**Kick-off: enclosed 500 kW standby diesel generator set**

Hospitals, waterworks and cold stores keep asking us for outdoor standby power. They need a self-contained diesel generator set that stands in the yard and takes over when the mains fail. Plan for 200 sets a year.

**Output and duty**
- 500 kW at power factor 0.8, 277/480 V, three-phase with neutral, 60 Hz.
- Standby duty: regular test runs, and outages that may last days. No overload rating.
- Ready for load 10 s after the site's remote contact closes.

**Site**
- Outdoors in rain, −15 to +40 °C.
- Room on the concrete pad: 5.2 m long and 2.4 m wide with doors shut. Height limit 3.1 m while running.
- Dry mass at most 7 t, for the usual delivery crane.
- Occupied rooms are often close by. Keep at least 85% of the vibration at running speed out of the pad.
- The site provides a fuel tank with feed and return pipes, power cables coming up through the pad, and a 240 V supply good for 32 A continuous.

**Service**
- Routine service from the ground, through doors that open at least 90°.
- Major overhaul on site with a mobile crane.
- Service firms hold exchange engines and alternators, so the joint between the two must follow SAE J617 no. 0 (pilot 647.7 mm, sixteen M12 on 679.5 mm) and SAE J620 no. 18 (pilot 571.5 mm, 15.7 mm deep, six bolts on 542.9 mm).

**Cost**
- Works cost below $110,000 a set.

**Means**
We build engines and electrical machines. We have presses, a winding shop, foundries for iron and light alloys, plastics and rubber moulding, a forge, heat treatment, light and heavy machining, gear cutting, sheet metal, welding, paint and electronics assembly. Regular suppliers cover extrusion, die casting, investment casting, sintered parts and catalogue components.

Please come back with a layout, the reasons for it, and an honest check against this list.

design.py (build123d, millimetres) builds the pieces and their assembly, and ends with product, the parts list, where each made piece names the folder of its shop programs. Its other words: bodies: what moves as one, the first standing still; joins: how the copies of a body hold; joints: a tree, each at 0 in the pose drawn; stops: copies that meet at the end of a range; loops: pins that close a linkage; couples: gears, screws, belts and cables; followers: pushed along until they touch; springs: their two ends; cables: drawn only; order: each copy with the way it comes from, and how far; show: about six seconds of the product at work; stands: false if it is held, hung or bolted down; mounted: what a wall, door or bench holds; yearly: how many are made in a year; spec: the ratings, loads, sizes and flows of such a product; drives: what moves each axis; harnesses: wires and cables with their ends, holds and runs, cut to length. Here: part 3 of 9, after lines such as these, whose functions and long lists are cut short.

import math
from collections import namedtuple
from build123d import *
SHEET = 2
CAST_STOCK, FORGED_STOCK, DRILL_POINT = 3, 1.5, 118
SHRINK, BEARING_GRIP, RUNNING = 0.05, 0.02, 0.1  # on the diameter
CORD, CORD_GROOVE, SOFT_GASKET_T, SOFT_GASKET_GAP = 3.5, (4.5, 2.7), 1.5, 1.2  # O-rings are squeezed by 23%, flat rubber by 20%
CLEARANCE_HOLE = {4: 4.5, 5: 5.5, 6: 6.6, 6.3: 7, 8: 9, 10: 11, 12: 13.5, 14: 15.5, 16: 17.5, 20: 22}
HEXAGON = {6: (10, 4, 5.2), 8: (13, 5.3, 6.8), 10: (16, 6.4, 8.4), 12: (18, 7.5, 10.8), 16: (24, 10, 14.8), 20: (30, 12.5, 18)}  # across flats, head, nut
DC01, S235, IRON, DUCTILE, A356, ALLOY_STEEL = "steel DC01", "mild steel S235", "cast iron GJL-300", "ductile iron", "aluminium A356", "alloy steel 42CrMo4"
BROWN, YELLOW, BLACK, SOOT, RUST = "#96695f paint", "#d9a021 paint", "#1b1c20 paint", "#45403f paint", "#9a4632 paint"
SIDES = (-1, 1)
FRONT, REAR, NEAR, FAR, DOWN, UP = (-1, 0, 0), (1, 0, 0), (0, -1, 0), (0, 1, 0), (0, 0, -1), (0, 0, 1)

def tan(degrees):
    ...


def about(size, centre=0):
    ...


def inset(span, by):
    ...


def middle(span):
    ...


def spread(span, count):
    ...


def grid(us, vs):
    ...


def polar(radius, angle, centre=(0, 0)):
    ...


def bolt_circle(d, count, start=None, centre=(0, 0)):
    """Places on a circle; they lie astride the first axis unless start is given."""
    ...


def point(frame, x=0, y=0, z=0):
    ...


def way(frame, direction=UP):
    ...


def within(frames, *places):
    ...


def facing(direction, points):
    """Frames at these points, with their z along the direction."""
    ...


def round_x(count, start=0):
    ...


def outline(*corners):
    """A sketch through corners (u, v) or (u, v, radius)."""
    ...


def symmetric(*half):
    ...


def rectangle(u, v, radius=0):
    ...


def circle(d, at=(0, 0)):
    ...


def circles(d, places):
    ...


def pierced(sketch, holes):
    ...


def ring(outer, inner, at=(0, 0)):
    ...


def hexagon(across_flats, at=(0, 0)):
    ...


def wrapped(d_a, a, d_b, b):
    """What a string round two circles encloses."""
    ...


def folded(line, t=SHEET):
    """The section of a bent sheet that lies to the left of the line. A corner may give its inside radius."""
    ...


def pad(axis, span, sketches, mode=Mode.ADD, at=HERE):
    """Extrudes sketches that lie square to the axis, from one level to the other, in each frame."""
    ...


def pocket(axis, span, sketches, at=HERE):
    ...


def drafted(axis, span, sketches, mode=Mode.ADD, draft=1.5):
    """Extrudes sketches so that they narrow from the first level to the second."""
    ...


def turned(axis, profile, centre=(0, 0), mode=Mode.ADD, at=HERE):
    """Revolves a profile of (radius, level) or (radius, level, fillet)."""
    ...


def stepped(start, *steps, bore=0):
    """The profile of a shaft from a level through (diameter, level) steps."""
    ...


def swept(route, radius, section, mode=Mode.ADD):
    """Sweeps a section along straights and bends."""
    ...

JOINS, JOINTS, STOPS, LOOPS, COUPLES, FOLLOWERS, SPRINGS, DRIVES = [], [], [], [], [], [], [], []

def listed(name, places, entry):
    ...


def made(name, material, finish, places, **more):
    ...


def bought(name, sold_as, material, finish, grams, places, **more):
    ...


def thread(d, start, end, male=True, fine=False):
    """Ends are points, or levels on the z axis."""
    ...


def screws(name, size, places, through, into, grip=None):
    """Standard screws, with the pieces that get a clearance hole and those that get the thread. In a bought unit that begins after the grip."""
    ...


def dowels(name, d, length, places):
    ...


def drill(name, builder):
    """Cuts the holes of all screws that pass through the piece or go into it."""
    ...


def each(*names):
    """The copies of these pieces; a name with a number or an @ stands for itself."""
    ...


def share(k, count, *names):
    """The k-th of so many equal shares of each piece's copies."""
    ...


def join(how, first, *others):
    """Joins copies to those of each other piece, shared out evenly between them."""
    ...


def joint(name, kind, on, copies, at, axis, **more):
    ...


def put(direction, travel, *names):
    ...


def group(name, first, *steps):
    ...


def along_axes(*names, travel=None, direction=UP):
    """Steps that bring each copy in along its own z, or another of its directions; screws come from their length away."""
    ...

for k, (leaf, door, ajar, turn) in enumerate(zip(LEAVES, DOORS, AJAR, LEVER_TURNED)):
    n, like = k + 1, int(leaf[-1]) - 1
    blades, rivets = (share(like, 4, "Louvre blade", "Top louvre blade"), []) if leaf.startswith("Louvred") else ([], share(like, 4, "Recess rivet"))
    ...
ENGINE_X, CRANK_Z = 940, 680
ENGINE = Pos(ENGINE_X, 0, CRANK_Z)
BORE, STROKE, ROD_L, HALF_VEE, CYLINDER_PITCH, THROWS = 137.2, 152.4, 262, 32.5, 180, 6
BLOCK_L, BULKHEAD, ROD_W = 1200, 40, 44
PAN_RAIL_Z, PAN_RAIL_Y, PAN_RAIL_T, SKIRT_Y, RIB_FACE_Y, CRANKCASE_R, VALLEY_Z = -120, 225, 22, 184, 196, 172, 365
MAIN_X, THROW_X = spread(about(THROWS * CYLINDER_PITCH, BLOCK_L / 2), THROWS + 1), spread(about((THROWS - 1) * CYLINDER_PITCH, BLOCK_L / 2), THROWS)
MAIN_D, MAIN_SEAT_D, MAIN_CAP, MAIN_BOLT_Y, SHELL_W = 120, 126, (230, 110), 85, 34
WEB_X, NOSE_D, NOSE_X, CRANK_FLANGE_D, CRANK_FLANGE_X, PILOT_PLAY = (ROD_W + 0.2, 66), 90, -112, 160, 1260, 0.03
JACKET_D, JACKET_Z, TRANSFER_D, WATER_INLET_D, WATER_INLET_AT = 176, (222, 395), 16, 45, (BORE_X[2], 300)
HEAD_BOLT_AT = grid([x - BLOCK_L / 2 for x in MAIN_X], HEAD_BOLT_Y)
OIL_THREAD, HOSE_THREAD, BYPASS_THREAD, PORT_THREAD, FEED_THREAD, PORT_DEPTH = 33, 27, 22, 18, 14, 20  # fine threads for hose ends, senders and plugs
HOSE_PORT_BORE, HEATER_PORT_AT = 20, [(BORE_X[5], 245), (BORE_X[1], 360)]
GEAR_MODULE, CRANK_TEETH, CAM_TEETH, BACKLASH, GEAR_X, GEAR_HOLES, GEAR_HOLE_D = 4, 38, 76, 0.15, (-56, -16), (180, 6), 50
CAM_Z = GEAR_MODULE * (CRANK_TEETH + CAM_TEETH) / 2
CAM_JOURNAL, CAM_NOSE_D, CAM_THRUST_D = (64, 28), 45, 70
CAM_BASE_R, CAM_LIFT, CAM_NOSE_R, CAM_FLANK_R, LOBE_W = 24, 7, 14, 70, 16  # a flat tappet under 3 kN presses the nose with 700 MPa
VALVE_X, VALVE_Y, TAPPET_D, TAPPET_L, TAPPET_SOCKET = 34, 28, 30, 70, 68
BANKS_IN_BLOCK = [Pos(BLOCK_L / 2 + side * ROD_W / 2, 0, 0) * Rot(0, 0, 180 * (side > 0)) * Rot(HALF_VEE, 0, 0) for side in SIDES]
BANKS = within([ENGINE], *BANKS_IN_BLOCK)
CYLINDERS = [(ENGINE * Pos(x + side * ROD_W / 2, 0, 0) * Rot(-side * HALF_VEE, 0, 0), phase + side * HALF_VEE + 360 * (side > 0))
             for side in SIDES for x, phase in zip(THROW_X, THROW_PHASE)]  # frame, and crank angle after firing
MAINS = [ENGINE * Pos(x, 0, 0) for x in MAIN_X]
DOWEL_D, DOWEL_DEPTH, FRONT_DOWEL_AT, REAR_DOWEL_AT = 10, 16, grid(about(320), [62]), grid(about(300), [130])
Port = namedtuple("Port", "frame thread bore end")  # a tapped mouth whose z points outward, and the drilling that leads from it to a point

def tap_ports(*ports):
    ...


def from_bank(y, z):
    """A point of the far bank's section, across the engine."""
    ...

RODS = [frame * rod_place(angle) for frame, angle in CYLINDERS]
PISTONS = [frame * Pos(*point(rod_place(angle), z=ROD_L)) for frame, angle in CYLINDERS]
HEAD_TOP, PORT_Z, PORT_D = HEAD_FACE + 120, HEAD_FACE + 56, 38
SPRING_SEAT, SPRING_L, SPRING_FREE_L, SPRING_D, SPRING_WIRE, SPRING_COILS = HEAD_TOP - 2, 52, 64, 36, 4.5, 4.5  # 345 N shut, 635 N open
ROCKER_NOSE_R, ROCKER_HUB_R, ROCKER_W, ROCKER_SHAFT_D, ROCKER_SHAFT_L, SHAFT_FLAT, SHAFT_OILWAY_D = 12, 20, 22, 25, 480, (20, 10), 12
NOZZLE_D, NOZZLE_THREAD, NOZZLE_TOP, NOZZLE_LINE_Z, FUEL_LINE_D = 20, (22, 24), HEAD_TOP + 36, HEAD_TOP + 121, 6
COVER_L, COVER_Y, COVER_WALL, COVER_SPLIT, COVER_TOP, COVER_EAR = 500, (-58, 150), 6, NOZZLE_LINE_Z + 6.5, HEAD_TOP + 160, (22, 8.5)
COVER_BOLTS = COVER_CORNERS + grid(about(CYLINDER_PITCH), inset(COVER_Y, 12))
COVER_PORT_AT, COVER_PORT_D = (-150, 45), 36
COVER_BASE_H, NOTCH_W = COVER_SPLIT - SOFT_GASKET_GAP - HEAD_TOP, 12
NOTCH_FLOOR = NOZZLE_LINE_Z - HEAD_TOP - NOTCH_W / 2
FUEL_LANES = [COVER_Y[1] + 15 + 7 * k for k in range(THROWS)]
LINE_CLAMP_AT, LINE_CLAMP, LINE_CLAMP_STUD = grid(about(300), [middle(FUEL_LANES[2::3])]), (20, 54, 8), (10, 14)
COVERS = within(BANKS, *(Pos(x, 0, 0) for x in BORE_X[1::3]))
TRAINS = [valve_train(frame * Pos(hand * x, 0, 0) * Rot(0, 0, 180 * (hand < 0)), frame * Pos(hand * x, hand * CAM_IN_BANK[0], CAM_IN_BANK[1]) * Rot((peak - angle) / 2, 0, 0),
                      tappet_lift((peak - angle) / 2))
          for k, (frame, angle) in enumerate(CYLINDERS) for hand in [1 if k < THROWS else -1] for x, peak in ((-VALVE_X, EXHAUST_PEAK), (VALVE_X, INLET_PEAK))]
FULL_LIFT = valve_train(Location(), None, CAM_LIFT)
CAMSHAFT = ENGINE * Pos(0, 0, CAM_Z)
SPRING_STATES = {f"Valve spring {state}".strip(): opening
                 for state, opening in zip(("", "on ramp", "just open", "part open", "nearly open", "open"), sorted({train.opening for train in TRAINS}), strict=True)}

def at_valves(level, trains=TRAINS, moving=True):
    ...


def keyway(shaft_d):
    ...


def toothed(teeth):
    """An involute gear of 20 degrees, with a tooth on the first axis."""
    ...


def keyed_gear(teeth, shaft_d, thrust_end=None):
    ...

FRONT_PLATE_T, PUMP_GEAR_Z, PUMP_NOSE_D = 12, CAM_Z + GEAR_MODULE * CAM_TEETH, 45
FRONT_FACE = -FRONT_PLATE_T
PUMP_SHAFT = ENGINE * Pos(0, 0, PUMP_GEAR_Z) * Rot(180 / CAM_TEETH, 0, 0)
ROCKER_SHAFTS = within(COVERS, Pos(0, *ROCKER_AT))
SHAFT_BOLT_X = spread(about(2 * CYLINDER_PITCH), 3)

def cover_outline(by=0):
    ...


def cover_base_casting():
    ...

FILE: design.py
@made("Valve cover base", A356, YELLOW, within(COVERS, Pos(0, 0, HEAD_TOP)))
def make_valve_cover_base():
    with BuildPart() as base:
        add(cover_base_casting())
        pad("z", (0, COVER_BASE_H), cover_outline(-5), Mode.INTERSECT)
        pocket("y", about(30, COVER_Y[1]), [rectangle(about(NOTCH_W, x), (NOTCH_FLOOR, COVER_BASE_H)) for x in SHAFT_BOLT_X])
        drill("Valve cover base", base)
    return base.part


@bought("Cover gasket", "moulded valve cover gasket 500 x 208 with three slit grommets for 6 mm lines", "rubber FKM", "black rubber", 40, within(COVERS, Pos(0, 0, HEAD_TOP)), flexible=True)
def make_cover_gasket():
    face = about(SOFT_GASKET_T, COVER_BASE_H + SOFT_GASKET_GAP / 2)
    with BuildPart() as gasket:
        pad("z", face, [pierced(cover_outline(), [cover_outline(COVER_WALL)]), *circles(20, COVER_BOLTS)])
        pad("y", (COVER_Y[1] - COVER_WALL, COVER_Y[1]), [pierced(rectangle(about(NOTCH_W + 0.6, x), (NOTCH_FLOOR - 0.3, face[1])), [circle(FUEL_LINE_D - 0.6, (x, NOZZLE_LINE_Z - HEAD_TOP))])
                                                         for x in SHAFT_BOLT_X])
        drill("Cover gasket", gasket)
    return gasket.part


def valve_cover_casting():
    height = COVER_TOP - COVER_SPLIT
    with BuildPart() as cover:
        drafted("z", (-CAST_STOCK, height), cover_outline())
        fillet(cover.edges().group_by(Axis.Z)[-1], 10)
        pocket("z", (-CAST_STOCK, height - COVER_WALL - 2), cover_outline(COVER_WALL))
        drafted("z", (-CAST_STOCK, height - COVER_WALL), circles(COVER_EAR[0] + 10, COVER_BOLTS))
    return cover.part


def valve_cover(name, *ports):
    height = COVER_TOP - COVER_SPLIT
    with BuildPart() as cover:
        add(valve_cover_casting())
        pocket("z", (-CAST_STOCK, 0), cover_outline(-10))
        pocket("z", (COVER_EAR[1], height), [*circles(COVER_EAR[0], COVER_BOLTS), *ports])
        drill(name, cover)
    return cover.part


@made("Valve cover", A356, YELLOW, within(COVERS[1:3], Pos(0, 0, COVER_SPLIT)))
def make_valve_cover():
    return valve_cover("Valve cover")


@made("Ported valve cover", A356, YELLOW, within(COVERS[::3], Pos(0, 0, COVER_SPLIT)))
def make_ported_valve_cover():
    return valve_cover("Ported valve cover", circle(COVER_PORT_D, COVER_PORT_AT))


@bought("Breather cap", "crankcase breather and filler cap M36 x 2", "steel", YELLOW, 350, within(COVERS[::3], Pos(*COVER_PORT_AT, COVER_TOP)), threads=[thread(COVER_PORT_D, -10, 0, fine=True)])
def make_breather_cap():
    with BuildPart() as cap:
        turned("z", [(12, -10), (COVER_PORT_D / 2, -10), (COVER_PORT_D / 2, 0), (24, 0), (24, 14), (42, 14, 4), (42, 55, 10), (0, 55), (0, 45), (12, 45)])
    return cap.part


screws("Head bolt", "ISO4017 M20x160", within(BANKS, *(Pos(*at, HEAD_TOP) for at in HEAD_BOLT_AT)), ["Cylinder head", "Head gasket"], ["Cylinder block"])
screws("Rocker shaft bolt", "ISO4762 M8x45", within(ROCKER_SHAFTS, *(Pos(x, 0, SHAFT_FLAT[1]) for x in SHAFT_BOLT_X)), ["Rocker shaft"], ["Cylinder head"])
screws("Valve cover bolt", "ISO4017 M8x150", within(COVERS, *(Pos(*at, COVER_SPLIT + COVER_EAR[1]) for at in COVER_BOLTS)), ["Valve cover", "Ported valve cover", "Cover gasket", "Valve cover base"], ["Cylinder head"])

join("press", "Cylinder liner", "Cylinder block")
join("press", "Small end bush", "Connecting rod")
join("press", "Cylinder head", "Valve seat set", "Valve guide set")
join("press", "Shaft plug", "Rocker shaft")
join("press", each("Crank gear", "Cam gear"), each("Crankshaft", "Camshaft"))
join("snap", "Piston", "Piston ring set", "Pin circlip")
join("snap", "Cylinder liner", "Liner seal set")
join("rests", "Pushrod", "Tappet")
joint("crank", "hinge", "frame", ["Crankshaft", "Crank gear", "Gear key-1"], point(MAINS[3]), REAR)
joint("camshaft", "hinge", "frame", ["Camshaft", "Cam gear", "Gear key-2"], point(CAMSHAFT, MAIN_X[3]), REAR)
COUPLES.append({"follows": "camshaft", "drive": "crank", "ratio": -CRANK_TEETH / CAM_TEETH, "between": each("Cam gear", "Crank gear")})

BUILD_PACKS, BUILD_HEADS, HEAD_SPRINGS = [], [], []
for k, (piston, rod) in enumerate(zip(PISTONS, RODS)):
    n = k + 1
    joint(f"rod {n}", "hinge", "crank", [*share(k, 12, "Connecting rod", "Small end bush", "Rod cap", "Rod bolt"), f"Rod shell-{n}", f"Rod shell-{n + 12}"], point(rod), REAR)
    joint(f"piston {n}", "slide", "frame", share(k, 12, "Piston", "Piston ring set", "Piston pin", "Pin circlip"), point(piston), way(piston),
          range=[end - (piston.position - CYLINDERS[k][0].position).length for end in about(STROKE, ROD_L)])
    LOOPS.append({"between": [f"rod {n}", f"piston {n}"], "at": point(piston), "axis": REAR})
    BUILD_PACKS.append(group(f"rod {n}", f"Connecting rod-{n}", put(REAR, 50, f"Small end bush-{n}"), put(way(rod, DOWN), 60, f"Rod shell-{n}"), put(way(piston), 120, f"Piston-{n}"),
                             put(REAR, 130, f"Piston pin-{n}"), *along_axes(*share(k, 12, "Pin circlip"), travel=20, direction=REAR)))
for k, bank in enumerate(BANKS):
    BUILD_PACKS += [{"group": f"liners {k + 1}", "steps": [{"put": share(k, 2, "Cylinder liner")}, put(way(bank, DOWN), 60, *share(k, 2, "Liner seal set"))]},
                    {"group": f"packs {k + 1}", "steps": [{"put": [f"@rod {THROWS * k + n + 1}" for n in range(THROWS)]}, put(way(bank), 50, *share(k, 2, "Piston ring set")),
                                                          put(way(bank), 420, f"@liners {k + 1}")]}]

for k, train in enumerate(TRAINS):
    n, up = k + 1, way(train.frame)
    valves = share(k // 2, 12, "Valve" if k % 2 else "Exhaust valve")
    joint(f"tappet {n}", "slide", "frame", share(k, 24, "Tappet", "Pushrod"), point(train.tappet, z=TAPPET_L / 2), up, range=[-train.lift, CAM_LIFT - train.lift])
    joint(f"rocker {n}", "hinge", "frame", share(k, 24, "Rocker", "Lash adjuster"), point(train.rocker), way(train.frame, REAR), range=[-train.tilt, FULL_LIFT.tilt - train.tilt])
    joint(f"valves {n}", "slide", "frame", [*valves, *share(k, 24, "Retainer pair", "Valve bridge")], point(train.frame, 0, VALVE_Y, HEAD_TOP), up,
          range=[train.opening - FULL_LIFT.opening, train.opening])
    FOLLOWERS += [{"joint": f"tappet {n}", "between": [f"Tappet-{n}", "Camshaft-1"], "toward": -1}, {"joint": f"rocker {n}", "between": [f"Lash adjuster-{n}", f"Pushrod-{n}"], "toward": -1},
                  {"joint": f"valves {n}", "between": [f"Valve bridge-{n}", f"Rocker-{n}"], "toward": 1}]
    join("rests", f"Valve bridge-{n}", valves)
    state = next(name for name, opening in SPRING_STATES.items() if opening == train.opening)
    for seat, top in zip(at_valves(SPRING_SEAT, [train], False), at_valves(SPRING_SEAT + SPRING_L, [train])):
        HEAD_SPRINGS.append(next(copy for copy in each(state) if copy not in HEAD_SPRINGS))
        SPRINGS.append({"copy": HEAD_SPRINGS[-1], "from": ["frame", point(seat)], "to": [f"valves {n}", point(top)]})

for k, bank in enumerate(BANKS):
    up, down = way(bank), way(bank, DOWN)
    BUILD_HEADS += [put(up, 220, *share(k, 2, "Tappet")), put(up, 30, f"Head gasket-{k + 1}"),
                    group(f"head {k + 1}", f"Cylinder head-{k + 1}", put(down, 15, *share(k, 2, "Valve seat set")), put(up, 140, *share(k, 2, "Valve guide set", "Nozzle")),
                          put(down, 190, *share(k, 2, "Valve", "Exhaust valve")), put(up, 90, *HEAD_SPRINGS[24 * k:24 * k + 24]), put(up, 50, *share(k, 2, "Retainer pair"))),
                    put(up, 60, f"@head {k + 1}"), put(up, 165, *share(k, 2, "Head bolt")), put(up, 370, *share(k, 2, "Pushrod")), put(up, 40, *share(k, 2, "Valve bridge"))]
    for n in (2 * k + 1, 2 * k + 2):
        rockers = sorted(range(1, 25), key=lambda m: (TRAINS[m - 1].rocker.position - ROCKER_SHAFTS[n - 1].position).length)[:6]
        rockers.sort(key=lambda m: TRAINS[m - 1].rocker.position.X)
        BUILD_HEADS += [*(group(f"arm {m}", f"Rocker-{m}", *along_axes(f"Lash adjuster-{m}", travel=35, direction=DOWN)) for m in rockers),
                        group(f"rocker gear {n}", f"Rocker shaft-{n}", *along_axes(f"Shaft plug-{n}", travel=10), *(put(REAR, ROCKER_SHAFT_L, f"@arm {m}") for m in rockers)),
                        put(up, 60, f"@rocker gear {n}")]
BUILD_HEADS += [*along_axes("Rocker shaft bolt"), *along_axes("Valve cover base", travel=140)]

BUILD_LONG_BLOCK = [
    put(DOWN, 220, "Upper main shell set", "Thrust shell"), put(DOWN, 280, "Crankshaft"), put(DOWN, 140, "Lower main shell set"), put(DOWN, 140, "Main cap"), *along_axes("Main bolt"),
    *BUILD_PACKS, *(put(way(bank), 520, f"@packs {k + 1}") for k, bank in enumerate(BANKS)),
    *(group(f"cap {n + 1}", f"Rod cap-{n + 1}", put(way(rod), 60, f"Rod shell-{n + 13}")) for n, rod in enumerate(RODS)),
    *({"put": [f"@cap {n + 1}"], "path": [tuple(Vector(way(rod)) * -20), (0, 0, -260)]} for n, rod in enumerate(RODS)),
    *({"put": share(n, 12, "Rod bolt"), "path": [tuple(Vector(way(rod)) * -80), (0, 0, -220)]} for n, rod in enumerate(RODS)),
    put(FRONT, BLOCK_L, "Camshaft"), *BUILD_HEADS]
CLOSE_COVERS = [*along_axes("Cover gasket", "Valve cover", "Ported valve cover", "Breather cap", travel=40), *along_axes("Valve cover bolt")]


# ============================== Engine: timing case, pumps and pan ==============================
GEAR_CASE_X, GEAR_CASE_WALL, FRONT_SEAL, DOWEL_L = -82, 22, (NOSE_D, 110, 12), 40
PUMP_PILOT_D, PUMP_FLANGE_T, PUMP_BOLTS, PUMP_L, GOVERNOR_X = 90, 12, grid([0], about(184, PUMP_GEAR_Z)), 400, 560
PUMP_OUTLET_X, PUMP_OUTLET, FUEL_LINE_BORE, FUEL_LINE_BEND, UNION_DEPTH = spread((70, 320), THROWS), (240, 535), 2, 15, 12
AUX_TEETH, AUX_ANGLES, AUX_PILOT_D, AUX_PORT_X, AUX_BOLTS = 30, (195, -15), 130, -68, bolt_circle(168, 2, 45)
AUX_AT = [polar(GEAR_MODULE * (CAM_TEETH + AUX_TEETH) / 2, angle, (0, CAM_Z)) for angle in AUX_ANGLES]
AUX_PUMPS = [ENGINE * Pos(GEAR_CASE_X, *at) for at in AUX_AT]
TOP_HOSE_BORE, BOTTOM_HOSE_BORE, OIL_COOLER_Y, OIL_COOLER_X = 54, 64, -235, (-190, 290)
SKID_Y, SKID_Z, SKID_FLANGE = 400, (40, 240), 90
RAIL_TOP, FOOT_BOLT_Y = SKID_Z[1] - CRANK_Z, SKID_Y + SKID_FLANGE / 2
SUPPORT_T, SUPPORT_TOE, SUPPORT_FOOT_T, SUPPORT_BOLT_X, GUARD_POST_AT = 36, -160, 28, -110, grid(about(110), [-188])
CHARGER_AT, CHARGER_BOLTS = (-400, 150), grid([0], about(100))
PAN_FLOOR, PAN_SHOULDER, PAN_WALL, PAN_RIM_T, PAN_BOSS = -400, (250, -250), 10, 20, 28
PAN, PAN_END_WALL, PAN_BOLT_AT = ENGINE * Pos(0, 0, -SOFT_GASKET_GAP), 12, grid((18, *THROW_X, BLOCK_L - 18), about(418))
SUCTION_AT, SUCTION_D, DRAIN_PLUG_AT, DRAIN_PLUG_D, DIPSTICK_AT, DIPSTICK_D = (0, -362), 36, (0, -378), 22, (690, 232), 12


def gear_case_outline(by=0):
    edge = symmetric((95, -110, 30), (118, 40, 30), (300, 85, 50), (300, 270, 50), (190, 340, 30), (190, PUMP_GEAR_Z + 190, 150))
    return Face(edge.outer_wire().offset_2d(by)) if by else edge


@made("Front plate", S235, YELLOW, [ENGINE])
def make_front_plate():
    """The camshaft's thrust is taken on its two faces. Its arm carries the charging alternator in slots."""
    span = (FRONT_FACE, 0)
    with BuildPart() as plate:
        pad("x", span, [gear_case_outline(), rectangle(about(2 * SKIRT_Y), (PAN_RAIL_Z - PAN_RIM_T, 120), 12), rectangle((CHARGER_AT[0] - 50, -200), about(150, CHARGER_AT[1]), 30)])
        pocket("x", span, [circle(MAIN_D + 4), circle(CAM_NOSE_D + 1, (0, CAM_Z)), circle(PUMP_PILOT_D, (0, PUMP_GEAR_Z)), *circles(DOWEL_D, FRONT_DOWEL_AT),
                           *(rectangle(about(44, CHARGER_AT[0]), about(14, CHARGER_AT[1] + z), 7) for _, z in CHARGER_BOLTS)])
        drill("Front plate", plate)
    return plate.part


def gear_case_casting():
    with BuildPart() as case:
        pad("x", (GEAR_CASE_X, FRONT_FACE), gear_case_outline())
        pocket("x", (GEAR_CASE_X + GEAR_CASE_WALL, FRONT_FACE), gear_case_outline(-GEAR_CASE_WALL))
    return case.part


@made("Gear case", IRON, YELLOW, [ENGINE])
def make_gear_case():
    with BuildPart() as case:
        add(gear_case_casting())
        pocket("x", (GEAR_CASE_X, GEAR_X[0]), [circle(FRONT_SEAL[1]), *circles(AUX_PILOT_D, AUX_AT)])
        pocket("x", (FRONT_FACE - DOWEL_DEPTH, FRONT_FACE), circles(DOWEL_D, FRONT_DOWEL_AT))
        drill("Gear case", case)
    return case.part


def lip_seal(shaft_d, outer_d, width):
    shaft, outer = shaft_d / 2, outer_d / 2 + 0.1
    with BuildPart() as seal:
        turned("z", [(shaft + 1, 0), (outer, 0), (outer, width), (outer - 2, width), (outer - 2, 2), (shaft + 4, 2), (shaft + 4, width - 2), (shaft, width - 4)])
    return seal.part


@bought("Front seal", "rotary shaft seal 90 x 110 x 12, type A, fkm", "rubber FKM", "black rubber", 83, within([ENGINE], *facing(REAR, [(GEAR_CASE_X, 0, 0)])))
def make_front_seal():
    return lip_seal(*FRONT_SEAL)


def support_casting():
    edge, face = SKID_Y + SKID_FLANGE, FRONT_FACE - SUPPORT_T
    with BuildPart() as support:
        pad("x", (face, FRONT_FACE), symmetric((101, -116, 20), (116, -25, 8), (215, -25, 30), (edge, RAIL_TOP + SUPPORT_FOOT_T), (edge, RAIL_TOP), (SKID_Y - 30, RAIL_TOP), (160, -220, 80)))
        for side in SIDES:
            pad("z", (RAIL_TOP, RAIL_TOP + SUPPORT_FOOT_T), rectangle((SUPPORT_TOE, face), sorted((side * (SKID_Y - 30), side * edge))))
            pad("y", (side * (SKID_Y - 30), side * (SKID_Y - 5)), outline((face, RAIL_TOP), (SUPPORT_TOE, RAIL_TOP), (SUPPORT_TOE, RAIL_TOP + 70, 30), (face, RAIL_TOP + 155)))
        pocket("y", about(2 * SKID_Y), circle(40, (face - 45, RAIL_TOP + 70)))
    return support.part


@made("Front support", IRON, YELLOW, [ENGINE])
def make_front_support():
    with BuildPart() as support:
        add(support_casting())
        pocket("x", (FRONT_FACE - SUPPORT_T, FRONT_FACE), circles(12, GUARD_POST_AT))
        drill("Front support", support)
    return support.part


INJECTION_PUMP = "twelve-plunger injection pump with lift pump, governor actuator 24 V 4 A and run solenoid 24 V 2 A"


def pump_outlet(k):
    """The frame of the k-th cylinder's outlet, in the engine."""
    bank = BANKS_IN_BLOCK[k // THROWS]
    return Pos(PUMP_OUTLET_X[k % THROWS] - bank.position.X, 0, 0) * bank * Pos(0, *PUMP_OUTLET)


@bought("Injection pump", INJECTION_PUMP, "aluminium", YELLOW, 36600, [ENGINE])
def make_injection_pump():
    outlets = [pump_outlet(k) for k in range(2 * THROWS)]
    with BuildPart() as pump:
        pad("x", (FRONT_FACE, 0), circle(PUMP_PILOT_D - SHRINK, (0, PUMP_GEAR_Z)))
        pad("x", (0, PUMP_FLANGE_T), [wrapped(130, (0, PUMP_GEAR_Z), 36, at) for at in PUMP_BOLTS])
        pad("x", (PUMP_FLANGE_T, PUMP_L), symmetric((*from_bank(227, 420), 10), from_bank(227, 520), (*from_bank(262, 520), 10)))
        pad("x", (PUMP_L, GOVERNOR_X), rectangle(about(90), (500, 640), 14))
        pad("z", (-15, 0), hexagon(17), at=outlets)
        pocket("z", (-UNION_DEPTH, 0), circle(FUEL_LINE_D), outlets)
        pocket("x", (FRONT_FACE, 60), circle(PUMP_NOSE_D + RUNNING, (0, PUMP_GEAR_Z)))
        drill("Injection pump", pump)
    return pump.part


@bought("Injection pump shaft", INJECTION_PUMP, "steel", "steel", 1400, [PUMP_SHAFT])
def make_injection_pump_shaft():
    with BuildPart() as shaft:
        pad("x", (GEAR_X[0], 60 - RUNNING), circle(PUMP_NOSE_D))
        keyway(PUMP_NOSE_D)
    return shaft.part


@made("Injection pump gear", ALLOY_STEEL, "steel", [PUMP_SHAFT])
def make_injection_pump_gear():
    return keyed_gear(CAM_TEETH, PUMP_NOSE_D)


FUEL_LINES = [f"Fuel line {k + 1}" for k in range(2 * THROWS)]


def fuel_line_route(name):
    k = FUEL_LINES.index(name)
    (x, y, z), lane = point(CYLINDERS[k][0].inverse() * ENGINE * pump_outlet(k), z=-UNION_DEPTH), FUEL_LANES[k % THROWS]
    return [(0, 0, NOZZLE_TOP - UNION_DEPTH), *((u, v, NOZZLE_LINE_Z) for u, v in ((0, 0), (0, math.copysign(lane, y)), (x, math.copysign(lane, y)), (x, y))), (x, y, z)]


def make_fuel_line(name):
    with BuildPart() as line:
        swept(fuel_line_route(name), FUEL_LINE_BEND, ring(FUEL_LINE_D, FUEL_LINE_BORE))
    return line.part


for name, (frame, _) in zip(FUEL_LINES, CYLINDERS):
    made(name, S235, YELLOW, [frame])(lambda name=name: make_fuel_line(name))

CUSHIONED_CLAMP = "cushioned clamp for four 6 mm injection lines on a stand-off M10, its cap with two captive screws"
LINE_CLAMPS = within(BANKS, *(Pos(*at, NOZZLE_LINE_Z) for at in LINE_CLAMP_AT))
CLAMP_FOOT = HEAD_TOP - NOZZLE_LINE_Z


def clamp_jaw(side):
    pad("z", (side * 0.5, side * LINE_CLAMP[2]), rectangle(*map(about, LINE_CLAMP[:2]), 4))
    pocket("x", about(LINE_CLAMP[0]), circles(FUEL_LINE_D, [(y - LINE_CLAMP_AT[0][1], 0) for y in FUEL_LANES[2:]]))


CLAMP_SCREWS = [Pos(0, y, 0) for y in about(LINE_CLAMP[1] - 12)]


@bought("Line clamp", CUSHIONED_CLAMP, "steel", "zinc steel", 290, LINE_CLAMPS, threads=[thread(LINE_CLAMP_STUD[0], CLAMP_FOOT - LINE_CLAMP_STUD[1], CLAMP_FOOT)])
def make_line_clamp():
    """With the grommets in the covers, the clamps leave no straight longer than 300, which rings above 140 Hz."""
    with BuildPart() as clamp:
        clamp_jaw(-1)
        pad("z", (CLAMP_FOOT, -LINE_CLAMP[2]), hexagon(17))
        pad("z", (CLAMP_FOOT - LINE_CLAMP_STUD[1], CLAMP_FOOT), circle(LINE_CLAMP_STUD[0]))
        pocket("z", (-LINE_CLAMP[2], 0), circle(6), CLAMP_SCREWS)
    return clamp.part


@bought("Line clamp cap", CUSHIONED_CLAMP, "steel", "zinc steel", 70, LINE_CLAMPS)
def make_line_clamp_cap():
    with BuildPart() as cap:
        clamp_jaw(1)
        pad("z", (-LINE_CLAMP[2], 1), circle(6), at=CLAMP_SCREWS)
        pad("z", (LINE_CLAMP[2], LINE_CLAMP[2] + HEXAGON[6][1]), hexagon(HEXAGON[6][0]), at=CLAMP_SCREWS)
    return cap.part


OIL_PUMP, WATER_PUMP = "gear oil pump 300 L/min with relief valve and gear m4 z30", "jacket water pump 750 L/min with gear m4 z30, two bypass ports M22 and a delivery port M27"
OIL_COOLER_AT = from_bank(OIL_COOLER_Y, WATER_INLET_AT[1])
WATER_PUMP_INLET, WATER_PUMP_OUTLET = (AUX_PORT_X, 0, -135), (AUX_PORT_X, 102, OIL_COOLER_AT[1] - AUX_AT[1][1])
PUMP_BYPASSES = [Port(Pos(AUX_PORT_X - 30, y, 75), BYPASS_THREAD, 16, (AUX_PORT_X - 14, y / 2, -10)) for y in about(36)]
PUMP_DELIVERY = Port(Pos(AUX_PORT_X + 14, 0, 75), HOSE_THREAD, HOSE_PORT_BORE, (AUX_PORT_X + 10, 10, WATER_PUMP_OUTLET[2]))


def aux_pump_body(name, builder):
    turned("x", [(0, -118), (60, -118, 12), (60, -PUMP_FLANGE_T), (75, -PUMP_FLANGE_T), (75, 0), ((AUX_PILOT_D - SHRINK) / 2, 0), ((AUX_PILOT_D - SHRINK) / 2, 20), (0, 20)])
    pad("x", (-PUMP_FLANGE_T, 0), [wrapped(110, (0, 0), 28, at) for at in AUX_BOLTS])
    pocket("x", (-20, 20), circle(25 + RUNNING))
    drill(name, builder)


@bought("Oil pump", OIL_PUMP, "cast iron", YELLOW, 9000, AUX_PUMPS[:1])
def make_oil_pump():
    with BuildPart() as pump:
        aux_pump_body("Oil pump", pump)
        pad("z", about(160), hexagon(41, (AUX_PORT_X, 0)))
        pocket("z", about(160), circle(28, (AUX_PORT_X, 0)))
    return pump.part


@bought("Water pump", WATER_PUMP, "cast iron", YELLOW, 9000, AUX_PUMPS[1:])
def make_water_pump():
    (x, reach, z), foot = WATER_PUMP_OUTLET, WATER_PUMP_INLET[2]
    with BuildPart() as pump:
        aux_pump_body("Water pump", pump)
        for wall, mode in ((0, Mode.ADD), (5, Mode.SUBTRACT)):
            pad("z", (foot, 0), circle(BOTTOM_HOSE_BORE - 2 * wall, (x, 0)), mode)
            pad("y", (0, reach), circle(TOP_HOSE_BORE - 2 * wall, (x, z)), mode)
        pad("z", (-35, 0), circle(38), at=[port.frame for port in (*PUMP_BYPASSES, PUMP_DELIVERY)])
        tap_ports(*PUMP_BYPASSES, PUMP_DELIVERY)
    return pump.part


def make_pump_drive():
    with BuildPart() as drive:
        pad("x", [x - GEAR_CASE_X for x in inset(GEAR_X, 4)], toothed(AUX_TEETH))
        pad("x", (RUNNING - 20, GEAR_X[0] + 4 - GEAR_CASE_X), circle(25))
    return drive.part


for name, unit, frame, angle in zip(("Oil pump drive", "Water pump drive"), (OIL_PUMP, WATER_PUMP), AUX_PUMPS, AUX_ANGLES):
    bought(name, unit, "hardened steel", "steel", 3000, [frame * Rot(180 + angle + (180 + angle * CAM_TEETH) / AUX_TEETH, 0, 0)])(make_pump_drive)


def pan_casting():
    (wide, shoulder), rim, wall = PAN_SHOULDER, PAN_RAIL_Z - PAN_RIM_T, PAN_WALL
    with BuildPart() as pan:
        pad("x", (0, BLOCK_L), symmetric((PAN_RAIL_Y, PAN_RAIL_Z), (PAN_RAIL_Y, rim), (SKIRT_Y, rim, 6), (SKIRT_Y, shoulder, 10), (wide, shoulder, 9), (wide, PAN_FLOOR, 24)))
        pocket("x", inset((0, BLOCK_L), PAN_END_WALL), symmetric((SKIRT_Y - wall, PAN_RAIL_Z), (SKIRT_Y - wall, shoulder - wall, 18), (wide - wall, shoulder - wall, 1), (wide - wall, PAN_FLOOR + wall, 16)))
        pad("x", (0, PAN_BOSS), circle(SUCTION_D + 18, SUCTION_AT))
        pad("x", (BLOCK_L - PAN_BOSS, BLOCK_L), circle(DRAIN_PLUG_D + 16, DRAIN_PLUG_AT))
    return pan.part


@made("Oil pan", A356, YELLOW, [PAN])
def make_oil_pan():
    with BuildPart() as pan:
        add(pan_casting())
        pocket("x", (0, PAN_BOSS), circle(SUCTION_D, SUCTION_AT))
        pocket("x", (BLOCK_L - PAN_BOSS, BLOCK_L), circle(DRAIN_PLUG_D, DRAIN_PLUG_AT))
        pocket("z", (PAN_SHOULDER[1] - PAN_WALL, PAN_SHOULDER[1]), circle(DIPSTICK_D, DIPSTICK_AT))
        drill("Oil pan", pan)
    return pan.part


@made("Pan gasket", "rubber NBR", "black rubber", [ENGINE * Pos(0, 0, PAN_RAIL_Z - SOFT_GASKET_GAP / 2)])
def make_pan_gasket():
    with BuildPart() as gasket:
        pad("z", about(SOFT_GASKET_T), pierced(rectangle((0, BLOCK_L), about(2 * PAN_RAIL_Y)), [rectangle(inset((0, BLOCK_L), PAN_END_WALL), about(2 * (SKIRT_Y - PAN_WALL)), 6)]))
        drill("Pan gasket", gasket)
    return gasket.part


def screw_in(d, length, across_flats, *body):
    with BuildPart() as fitting:
        turned("z", stepped(-length, (d, 10), *body))
        pad("z", (0, 10), hexagon(across_flats))
    return fitting.part


@bought("Drain plug", "screw plug DIN 910 M22 x 1.5 with sealing ring", "steel", "zinc steel", 75, within([PAN], *facing(REAR, [(BLOCK_L, *DRAIN_PLUG_AT)])), threads=[thread(DRAIN_PLUG_D, -20, 0, fine=True)])
def make_drain_plug():
    return screw_in(DRAIN_PLUG_D, 20, 27)


@bought("Dipstick", "dipstick in its press-in tube 12", "steel", YELLOW, 160, [PAN * Pos(*DIPSTICK_AT, PAN_SHOULDER[1])])
def make_dipstick():
    with BuildPart() as stick:
        turned("z", stepped(-80, (5, -PAN_WALL), (DIPSTICK_D + SHRINK, 0), (16, 4), (DIPSTICK_D, 200), (5, 214)))
        add(Solid.make_torus(14, 3, Plane.XZ.shift_origin((0, 0, 228))))
    return stick.part


dowels("Front dowel", DOWEL_D, DOWEL_L, within([ENGINE], *facing(FRONT, [(DOWEL_DEPTH - 1, *at) for at in FRONT_DOWEL_AT])))
screws("Support bolt", "ISO4017 M16x75", within([ENGINE], *facing(FRONT, [(FRONT_FACE - SUPPORT_T, *at) for at in grid(about(316), (-50, -95))])), ["Front support", "Front plate"], ["Cylinder block"])
screws("Long case bolt", "ISO4017 M10x100", within([ENGINE], *facing(FRONT, [(GEAR_CASE_X, y, 292) for y in about(490)])), ["Gear case", "Front plate"], ["Cylinder block"])
screws("Case bolt", "ISO4017 M10x80", within([ENGINE], *facing(FRONT, [(GEAR_CASE_X, *at) for at in (*grid(about(358), [500]), *grid(about(578), [140]), (0, -99), (0, PUMP_GEAR_Z + 179))])),
       ["Gear case"], ["Front plate"])
screws("Injection pump bolt", "ISO4017 M12x25", within([ENGINE], *facing(REAR, [(PUMP_FLANGE_T, *at) for at in PUMP_BOLTS])), ["Injection pump"], ["Front plate"])
screws("Pump bolt", "ISO4017 M10x30", within(AUX_PUMPS, *facing(FRONT, [(-PUMP_FLANGE_T, *at) for at in AUX_BOLTS])), ["Oil pump", "Water pump"], ["Gear case"])
screws("Pan bolt", "ISO4017 M10x40", [ENGINE * Pos(*at, PAN_RAIL_Z + PAN_RAIL_T) for at in PAN_BOLT_AT], ["Cylinder block", "Pan gasket"], ["Oil pan"])

# ============================== Engine: belts, fan and guards ==============================
FAN_Z, FAN_D, FAN_BLADES, FAN_FLANGE_X = 470, 1040, 8, -460
CRANK_PULLEY_D, FAN_PULLEY_D, CHARGER_PULLEY_D, PULLEY_WEB, PILOT_DEPTH = 190, 280, 86, 28, 8
CHARGER_BELT_X, FAN_BELT_X, BELT_RIBS, RIB_PITCH, PULLEY_W = -225, -275, 3, 19, 76
FAN_BEARING, FAN_BEARING_X, FAN_CIRCLIP, SPINDLE_FLANGE = (50, 90, 20), (-262, -440), (47, 57, 2), (150, 16)
FAN_GROOVE_X = (FAN_BEARING_X[1] - 2.15, FAN_BEARING_X[1])
FAN_AXIS, CHARGER = ENGINE * Pos(0, 0, FAN_Z), ENGINE * Pos(0, *CHARGER_AT)
DAMPER_D, DAMPER_W, PULLEY_SEAT = 320, 54, NOSE_X - 26
IDLER_D, IDLER_AT, IDLER_ARM_L, IDLER_ARM_T, IDLER_SWING, IDLER_SLOT_ANGLE, IDLER_POST_D, IDLER_STUD, BELT_BACK = 170, (75, 212), 130, 15, 11, 232, 45, (20, 30), 6
IDLER, IDLER_PIVOT = ENGINE * Pos(0, *IDLER_AT), (IDLER_AT[0], IDLER_AT[1] + IDLER_ARM_L)
IDLER_POST_X, IDLER_TAP_DEPTH = (FAN_BELT_X + PULLEY_W / 2 + 5, GEAR_CASE_X - IDLER_ARM_T), IDLER_STUD[1] + 9
BELT_GUARD_X, BELT_GUARD_Y, BELT_GUARD_Z, BELT_GUARD_R, GUARD_SLOT = (-322, -208), (-170, 200), (-215, FAN_Z + 170), 155, 9
GUARD_FOOT_X, GUARD_TOP_BOLT = FRONT_FACE - SUPPORT_T - SHEET, (middle(BELT_GUARD_Y), BELT_GUARD_Z[1] + 35)
CHARGER_GUARD_X, CHARGER_GUARD_R, CHARGER_GUARD_LEG = (-330, 0), 150, 70


def vee_grooves(pitch_d, x, count, depth=15):
    """The corners of grooves for section B, ISO 4183."""
    rim, flank = pitch_d / 2 + 4, depth * tan(19)
    return [(rim - sink, x + RIB_PITCH * (k - (count - 1) / 2) + u) for k in range(count) for sink, u in ((0, -8.5), (depth, flank - 8.5), (depth, 8.5 - flank), (0, 8.5))]


def belt_path(*wheels):
    """The pitch line from the crank pulley anticlockwise round wheels (diameter, centre); a negative diameter lies on the belt's back."""
    wheels = [(CRANK_PULLEY_D, (0, 0)), *wheels]
    pairs = list(zip(wheels, wheels[1:] + wheels[:1]))
    leaves = [math.degrees(math.atan2(b[1] - a[1], b[0] - a[0]) - math.acos((d - next_d) / 2 / math.dist(a, b))) for (d, a), (next_d, b) in pairs]
    edges = []
    for k, ((d, a), (next_d, b)) in enumerate(pairs):
        wrap = (leaves[k] - leaves[k - 1]) % math.copysign(360, d)
        edges += [Edge.make_three_point_arc(*(polar(d / 2, angle, a) for angle in spread((leaves[k] - wrap, leaves[k]), 3))),
                  Edge.make_line(polar(d / 2, leaves[k], a), polar(next_d / 2, leaves[k], b))]
    return Wire(edges).moved(Plane.YZ.location)


FAN_BELT_PATH, CHARGER_BELT_PATH = belt_path((-IDLER_D - 2 * BELT_BACK, IDLER_AT), (FAN_PULLEY_D, (0, FAN_Z))), belt_path((CHARGER_PULLEY_D, CHARGER_AT))


def vee_belt(x, ribs, path):
    section = vee_grooves(CRANK_PULLEY_D, x, ribs, 11)
    spoke = path.position_at(0).normalized()
    with BuildPart() as belt:
        add(Solid.sweep(outline(*section, *((CRANK_PULLEY_D / 2 + BELT_BACK, u) for _, u in (section[-1], section[0]))).moved(Plane((0, 0, 0), x_dir=spoke, z_dir=spoke.cross(Vector(REAR))).location), path))
    return belt.part


@bought("Crank damper", "viscous torsional damper 320 x 54, inertia ring 0.2 kg m2, pilots 90", "steel", BLACK, 22000, [ENGINE])
def make_crank_damper():
    rim, back, face, pilot = DAMPER_D / 2, NOSE_X + PILOT_DEPTH, PULLEY_SEAT + PILOT_DEPTH + 0.5, (NOSE_D + PILOT_PLAY) / 2
    with BuildPart() as damper:
        turned("x", [(0, PULLEY_SEAT), (NOSE_D / 2 - 1, PULLEY_SEAT), (NOSE_D / 2, PULLEY_SEAT + 1), (NOSE_D / 2, face), (rim - 60, face, 4), (rim - 60, NOSE_X - DAMPER_W, 3),
                     (rim, NOSE_X - DAMPER_W, 4), (rim, NOSE_X, 4), (pilot + 20, NOSE_X), (pilot + 15, back), (pilot, back), (pilot, NOSE_X), (0, NOSE_X)])
        drill("Crank damper", damper)
    return damper.part


@made("Crank pulley", IRON, YELLOW, [ENGINE])
def make_crank_pulley():
    """Its recess is the pilot on the damper's hub."""
    rim, mouth, back, pilot = CRANK_PULLEY_D / 2 + 4, FAN_BELT_X - PULLEY_W / 2, PULLEY_SEAT + PILOT_DEPTH, (NOSE_D + PILOT_PLAY) / 2
    with BuildPart() as pulley:
        turned("x", [(0, back - PULLEY_WEB), (rim - 32, back - PULLEY_WEB, 10), (rim - 25, mouth), (rim, mouth), *vee_grooves(CRANK_PULLEY_D, FAN_BELT_X, BELT_RIBS),
                     *vee_grooves(CRANK_PULLEY_D, CHARGER_BELT_X, 1), (rim, CHARGER_BELT_X + 16), (rim - 14, CHARGER_BELT_X + 26), (rim - 14, back), (pilot, back), (pilot, PULLEY_SEAT), (0, PULLEY_SEAT)])
        drill("Crank pulley", pulley)
    return pulley.part


@bought("Fan belt", f"banded V-belt 3/B68, pitch length {FAN_BELT_PATH.length:.0f}", "rubber", "black rubber", 1100, [ENGINE], flexible=True)
def make_fan_belt():
    return vee_belt(FAN_BELT_X, BELT_RIBS, FAN_BELT_PATH)


@bought("Charger belt", "cogged V-belt BX, 17 x 11, pitch length 1294", "rubber", "black rubber", 240, [ENGINE], flexible=True)
def make_charger_belt():
    return vee_belt(CHARGER_BELT_X, 1, CHARGER_BELT_PATH)


def arc_slot(width, radius, angles, centre):
    (first, mid, last), half = spread(angles, 3), width / 2
    inner, outer = ([polar(radius + side * half, angle, centre) for angle in (first, mid, last)] for side in SIDES)
    tips = [polar(half, angle + side * 90, polar(radius, angle, centre)) for angle, side in zip(angles, SIDES)]
    return Face(Wire([Edge.make_three_point_arc(*arc) for arc in (outer, (outer[2], tips[1], inner[2]), inner[::-1], (inner[0], tips[0], outer[0]))]))


@made("Idler arm", S235, YELLOW, [ENGINE])
def make_idler_arm():
    """A torque wrench in the square hole swings the idler into the belt's slack run, and the two bolts clamp it there."""
    (y, z), top = IDLER_AT, IDLER_PIVOT[1] + 22
    edge = outline((y + 28, z - 30, 27), (y + 28, top, 20), (y - 22, top, 20), (y - 128, z + 52, 20), (y - 66, z - 30, 30))
    with BuildPart() as arm:
        pad("x", (IDLER_POST_X[1], GEAR_CASE_X), pierced(edge, [arc_slot(CLEARANCE_HOLE[16], IDLER_ARM_L, about(2 * IDLER_SWING, IDLER_SLOT_ANGLE), IDLER_PIVOT),
                                                                circle(CLEARANCE_HOLE[16], IDLER_PIVOT), rectangle(about(19.5, y - 20), about(19.5, z + 75))]))
    return arm.part


@made("Idler post", S235, YELLOW, [IDLER])
def make_idler_post():
    with BuildPart() as post:
        pad("x", IDLER_POST_X, circle(IDLER_POST_D))
        pocket("x", (IDLER_POST_X[0], IDLER_POST_X[0] + IDLER_TAP_DEPTH), circle(IDLER_STUD[0]))
    return post.part


IDLER_PULLEY = "flat back idler 170 x 76 with two sealed bearings on a stud M20"


@bought("Idler stud", IDLER_PULLEY, "steel", "zinc steel", 700, [IDLER], threads=[thread(IDLER_STUD[0], *((IDLER_POST_X[0] + x, 0, 0) for x in (0, IDLER_STUD[1])))])
def make_idler_stud():
    face, back = about(PULLEY_W + 2 * RUNNING, FAN_BELT_X)
    with BuildPart() as stud:
        turned("x", stepped(face - 3, (42, face), (30, back), (42, IDLER_POST_X[0]), (IDLER_STUD[0], IDLER_POST_X[0] + IDLER_STUD[1])))
        pocket("x", (face - 3, face + 10), hexagon(14))
    return stud.part


@bought("Idler pulley", IDLER_PULLEY, "steel", BLACK, 3200, [IDLER])
def make_idler_pulley():
    with BuildPart() as pulley:
        pad("x", about(PULLEY_W, FAN_BELT_X), [ring(IDLER_D, IDLER_D - 10), ring(72, 30 + RUNNING)])
        pad("x", about(6, FAN_BELT_X), ring(IDLER_D - 5, 60))
    return pulley.part


@made("Fan spindle", DUCTILE, YELLOW, [FAN_AXIS])
def make_fan_spindle():
    seat, end, shoulder, neck = FAN_BEARING[0] / 2 + 0.008, FAN_BEARING_X[1] - 10, FAN_BEARING_X[0] + FAN_BEARING[2], GEAR_CASE_X - SPINDLE_FLANGE[1]
    with BuildPart() as spindle:
        turned("x", [(0, end), (seat - 1, end), (seat, end + 2), (seat, shoulder), (31, shoulder), (38, neck, 6), (SPINDLE_FLANGE[0] / 2, neck), (SPINDLE_FLANGE[0] / 2, GEAR_CASE_X), (0, GEAR_CASE_X)])
        pocket("x", FAN_GROOVE_X, ring(FAN_BEARING[1], FAN_CIRCLIP[0]))
        drill("Fan spindle", spindle)
    return spindle.part


def bearing(name, number, sizes, places):
    """The two rings of a ball bearing."""
    bore, outside, width = sizes
    parting = bore + 0.32 * (outside - bore)

    def make(seat, play):
        first, last = about(width / 2 + play, width / 2)
        with BuildPart() as race:
            turned("z", stepped(0, (parting + play, first), (parting + 2 + play, last), (parting + play, width), bore=seat))
        return race.part
    listed(f"{name} inner ring", places, {"bought": f"BEARING {number}"})(lambda: make(bore, 0))
    listed(f"{name} outer ring", places, {"bought": f"BEARING {number}"})(lambda: make(outside, RUNNING))


bearing("Fan bearing", 6210, FAN_BEARING, within([FAN_AXIS], *facing(REAR, [(x, 0, 0) for x in FAN_BEARING_X])))


@bought("Fan circlip", "shaft circlip DIN 471 50 x 2, groove 47 x 2.15", "spring steel", "blackened steel", 10, within([FAN_AXIS], *facing(FRONT, [(FAN_BEARING_X[1], 0, 0)])))
def make_fan_circlip():
    with BuildPart() as clip:
        pad("z", (0, FAN_CIRCLIP[2]), ring(*FAN_CIRCLIP[1::-1]))
        pocket("z", (0, FAN_CIRCLIP[2]), rectangle(about(6), (-FAN_CIRCLIP[1], 0)))
    return clip.part


@made("Fan hub", IRON, YELLOW, [FAN_AXIS])
def make_fan_hub():
    seat, rim, (face, back), web = (FAN_BEARING[1] - BEARING_GRIP) / 2, FAN_PULLEY_D / 2 + 4, about(PULLEY_W, FAN_BELT_X), about(20, FAN_BELT_X)
    shoulders = (FAN_BEARING_X[0], FAN_BEARING_X[1] + FAN_BEARING[2])
    with BuildPart() as hub:
        turned("x", [(seat, FAN_FLANGE_X + 4), (seat + 2, FAN_FLANGE_X), (90, FAN_FLANGE_X), (90, FAN_FLANGE_X + 20), (58, FAN_FLANGE_X + 20), (58, web[0], 6), (rim - 24, web[0], 6),
                     (rim - 24, face), (rim, face), *vee_grooves(FAN_PULLEY_D, FAN_BELT_X, BELT_RIBS), (rim, back), (rim - 24, back), (rim - 24, web[1], 6), (58, web[1], 6), (58, back + 2),
                     (seat, back + 2), (seat, shoulders[0]), (seat - 4, shoulders[0]), (seat - 4, shoulders[1]), (seat, shoulders[1])])
        drill("Fan hub", hub)
    return hub.part


@bought("Fan", "pusher fan 1040, eight blades, clockwise seen from the radiator, 17 kW at 1225 rpm", "aluminium", BLACK, 14000, [FAN_AXIS * Pos(FAN_FLANGE_X, 0, 0)])
def make_fan():
    with BuildPart() as fan:
        pad("x", about(5), symmetric((50, 120), (100, FAN_D / 2 - 6, 30)), at=within(round_x(FAN_BLADES), Pos(-60, 0, 0) * Rot(0, 0, 25)))
        pad("x", (-100, 0), circle(300))
        pocket("x", (-100, -8), circle(284))
        pocket("x", (-8, 0), circle(FAN_BEARING[1]))
        drill("Fan", fan)
    return fan.part


CHARGING_ALTERNATOR = "charging alternator 24 V 35 A with regulator and pulley, earthed by its case"


@bought("Charging alternator", CHARGING_ALTERNATOR, "aluminium", YELLOW, 9900, [CHARGER])
def make_charging_alternator():
    with BuildPart() as case:
        turned("x", [(0, -205), (30, -205), (75, -185, 10), (75, -130), (78, -130), (78, -90), (75, -90), (75, FRONT_FACE, 6), (0, FRONT_FACE)])
        pocket("x", (-205, -150), circle(22 + RUNNING))
        drill("Charging alternator", case)
    return case.part


@bought("Charger pulley", CHARGING_ALTERNATOR, "steel", "zinc steel", 1100, [CHARGER])
def make_charger_pulley():
    rim, (face, back) = CHARGER_PULLEY_D / 2 + 4, about(24, CHARGER_BELT_X)
    with BuildPart() as pulley:
        turned("x", [(0, face), (rim, face), *vee_grooves(CHARGER_PULLEY_D, CHARGER_BELT_X, 1), (rim, back), (11, back), (11, -150 - RUNNING), (0, -150 - RUNNING)])
    return pulley.part


def slots(columns, rows, length, fits=lambda u, v: True):
    """Staggered slots along the first axis."""
    shifted = [(u + (columns[1] - columns[0]) / 2 * (k % 2), v) for k, v in enumerate(rows) for u in columns[:len(columns) - k % 2]]
    return [rectangle(about(length, u), about(GUARD_SLOT, v)) for u, v in shifted if all(fits(end, v) for end in about(length, u))]


def slots_round(columns, length, radius, angles, centre=(0, 0)):
    """Cuts staggered slots in a shell about x."""
    for odd in (0, 1):
        pocket("y", about(4 * SHEET, radius), [rectangle(about(length, x + odd * (columns[1] - columns[0]) / 2), about(GUARD_SLOT)) for x in columns[:len(columns) - odd]],
               [Pos(0, *centre) * Rot(angle, 0, 0) for angle in angles[odd::2]])

@made("Charger guard", DC01, YELLOW, [CHARGER])
def make_charger_guard():
    r = CHARGER_GUARD_R
    with BuildPart() as guard:
        pad("x", CHARGER_GUARD_X, folded([(CHARGER_GUARD_LEG, r), (-r, r, r - SHEET), (-r, -r, r - SHEET), (CHARGER_GUARD_LEG, -r)]))
        slots_round(spread(inset(CHARGER_GUARD_X, 28), 9), 22, r, spread(about(168, 180), 27))
        drill("Charger guard", guard)
    return guard.part


@made("Charger guard end", DC01, YELLOW, [CHARGER * Pos(x, 0, 0) for x in (CHARGER_GUARD_X[1], CHARGER_GUARD_X[0] - SHEET)])
def make_charger_guard_end():
    r = CHARGER_GUARD_R
    vents = slots(spread((-119, 51), 6), spread(about(2 * r - 44), 17), 27, lambda u, v: math.hypot(min(u, 0), v) < r - 14 and u < 62 and (abs(u) > 22 or not 25 < abs(v) < 75))
    with BuildPart() as end:
        pad("x", (0, SHEET), pierced(outline((CHARGER_GUARD_LEG, r), (-r, r, r), (-r, -r, r), (CHARGER_GUARD_LEG, -r)), vents))
        drill("Charger guard end", end)
    return end.part


def belt_guard_line(by=0):
    """Round both belts, from the charger guard's lower lip to its upper one."""
    (near, far), (low, high), lip, (under, over) = BELT_GUARD_Y, BELT_GUARD_Z, CHARGER_AT[0] + CHARGER_GUARD_LEG + 1, about(2 * CHARGER_GUARD_R, CHARGER_AT[1])
    r = BELT_GUARD_R - by
    return [(lip, under), (-140, low, r), (100, low, 30 - by), (far, 60, r), (far, high, r), (near, high, r), (near, over, 30), (lip, over)]


@made("Belt guard", DC01, YELLOW, [ENGINE])
def make_belt_guard():
    r, line = BELT_GUARD_R, belt_guard_line(SHEET)
    slope = math.degrees(math.atan2(line[0][1] - line[1][1], line[1][0] - line[0][0]))
    columns, (near, far) = [BELT_GUARD_X[0] + x for x in (24, 58)], inset(BELT_GUARD_Y, r)
    with BuildPart() as guard:
        pad("x", BELT_GUARD_X, folded(line))
        for y, heading in ((far, 45), (near, 135)):
            slots_round(columns, 27, r, spread(about(78, heading), 13), (y, BELT_GUARD_Z[1] - r))
        slots_round(columns, 27, r, spread(about(39, 270 - slope / 2), 7), (line[1][0] + r * tan(slope / 2), BELT_GUARD_Z[0] + r))
    return guard.part


@made("Belt guard front", DC01, YELLOW, [ENGINE * Pos(BELT_GUARD_X[0] - SHEET, 0, 0)])
def make_belt_guard_front():
    with BuildPart() as front:
        pad("x", (0, SHEET), pierced(outline(*belt_guard_line()), [circle(190, (0, FAN_Z)), *slots(spread(about(200), 3), spread((-60, 340), 17), 88)]))
        drill("Belt guard front", front)
    return front.part


@made("Belt guard back", DC01, YELLOW, [ENGINE])
def make_belt_guard_back():
    """It reaches into the charger guard, behind that pulley. The guard posts clamp its lower foot."""
    x, (low, high), (y, z), r, line = BELT_GUARD_X[1], inset(BELT_GUARD_Z, -8), CHARGER_AT, CHARGER_GUARD_R - 2 * SHEET, belt_guard_line()
    lip, case_foot = line[0][0], GEAR_CASE_X - SHEET
    with BuildPart() as back:
        pad("x", (x, x + SHEET), outline(*line, (lip, z + r), (y - r, z + r, r), (y - r, z - r, r), (lip, z - r)))
        pad("y", about(138), folded([(x, low + 20), (x, low), (GUARD_FOOT_X + SHEET, low), (GUARD_FOOT_X + SHEET, low + 55)]))
        pad("y", about(56, GUARD_TOP_BOLT[0]), folded([(case_foot, high + 42), (case_foot, high), (x, high), (x, high - 20)]))
        pocket("x", (x, x + SHEET), [circle(CRANK_PULLEY_D + 16), circle(76, (0, FAN_Z)), rectangle(about(104, IDLER_AT[0]), about(54, IDLER_AT[1] + 1), 27),
                                     rectangle((y - 2 * r, y + 30), about(28, z), 14), *circles(28, GUARD_POST_AT)])
        pocket("x", (GUARD_FOOT_X, GUARD_FOOT_X + SHEET), circles(CLEARANCE_HOLE[12], GUARD_POST_AT))
        drill("Belt guard back", back)
    return back.part


@made("Guard post", "steel C45", YELLOW, [ENGINE * Pos(GUARD_FOOT_X, *at) for at in GUARD_POST_AT], threads=[thread(12, (0, 0, 0), (20, 0, 0))])
def make_guard_post():
    with BuildPart() as post:
        pad("x", (BELT_GUARD_X[0] - GUARD_FOOT_X, 0), hexagon(22))
        turned("x", [(0, 0), (4.7, 0), (4.7, 4), (6, 4), (6, 18.5), (4.5, 20), (0, 20)])
        drill("Guard post", post)
    return post.part
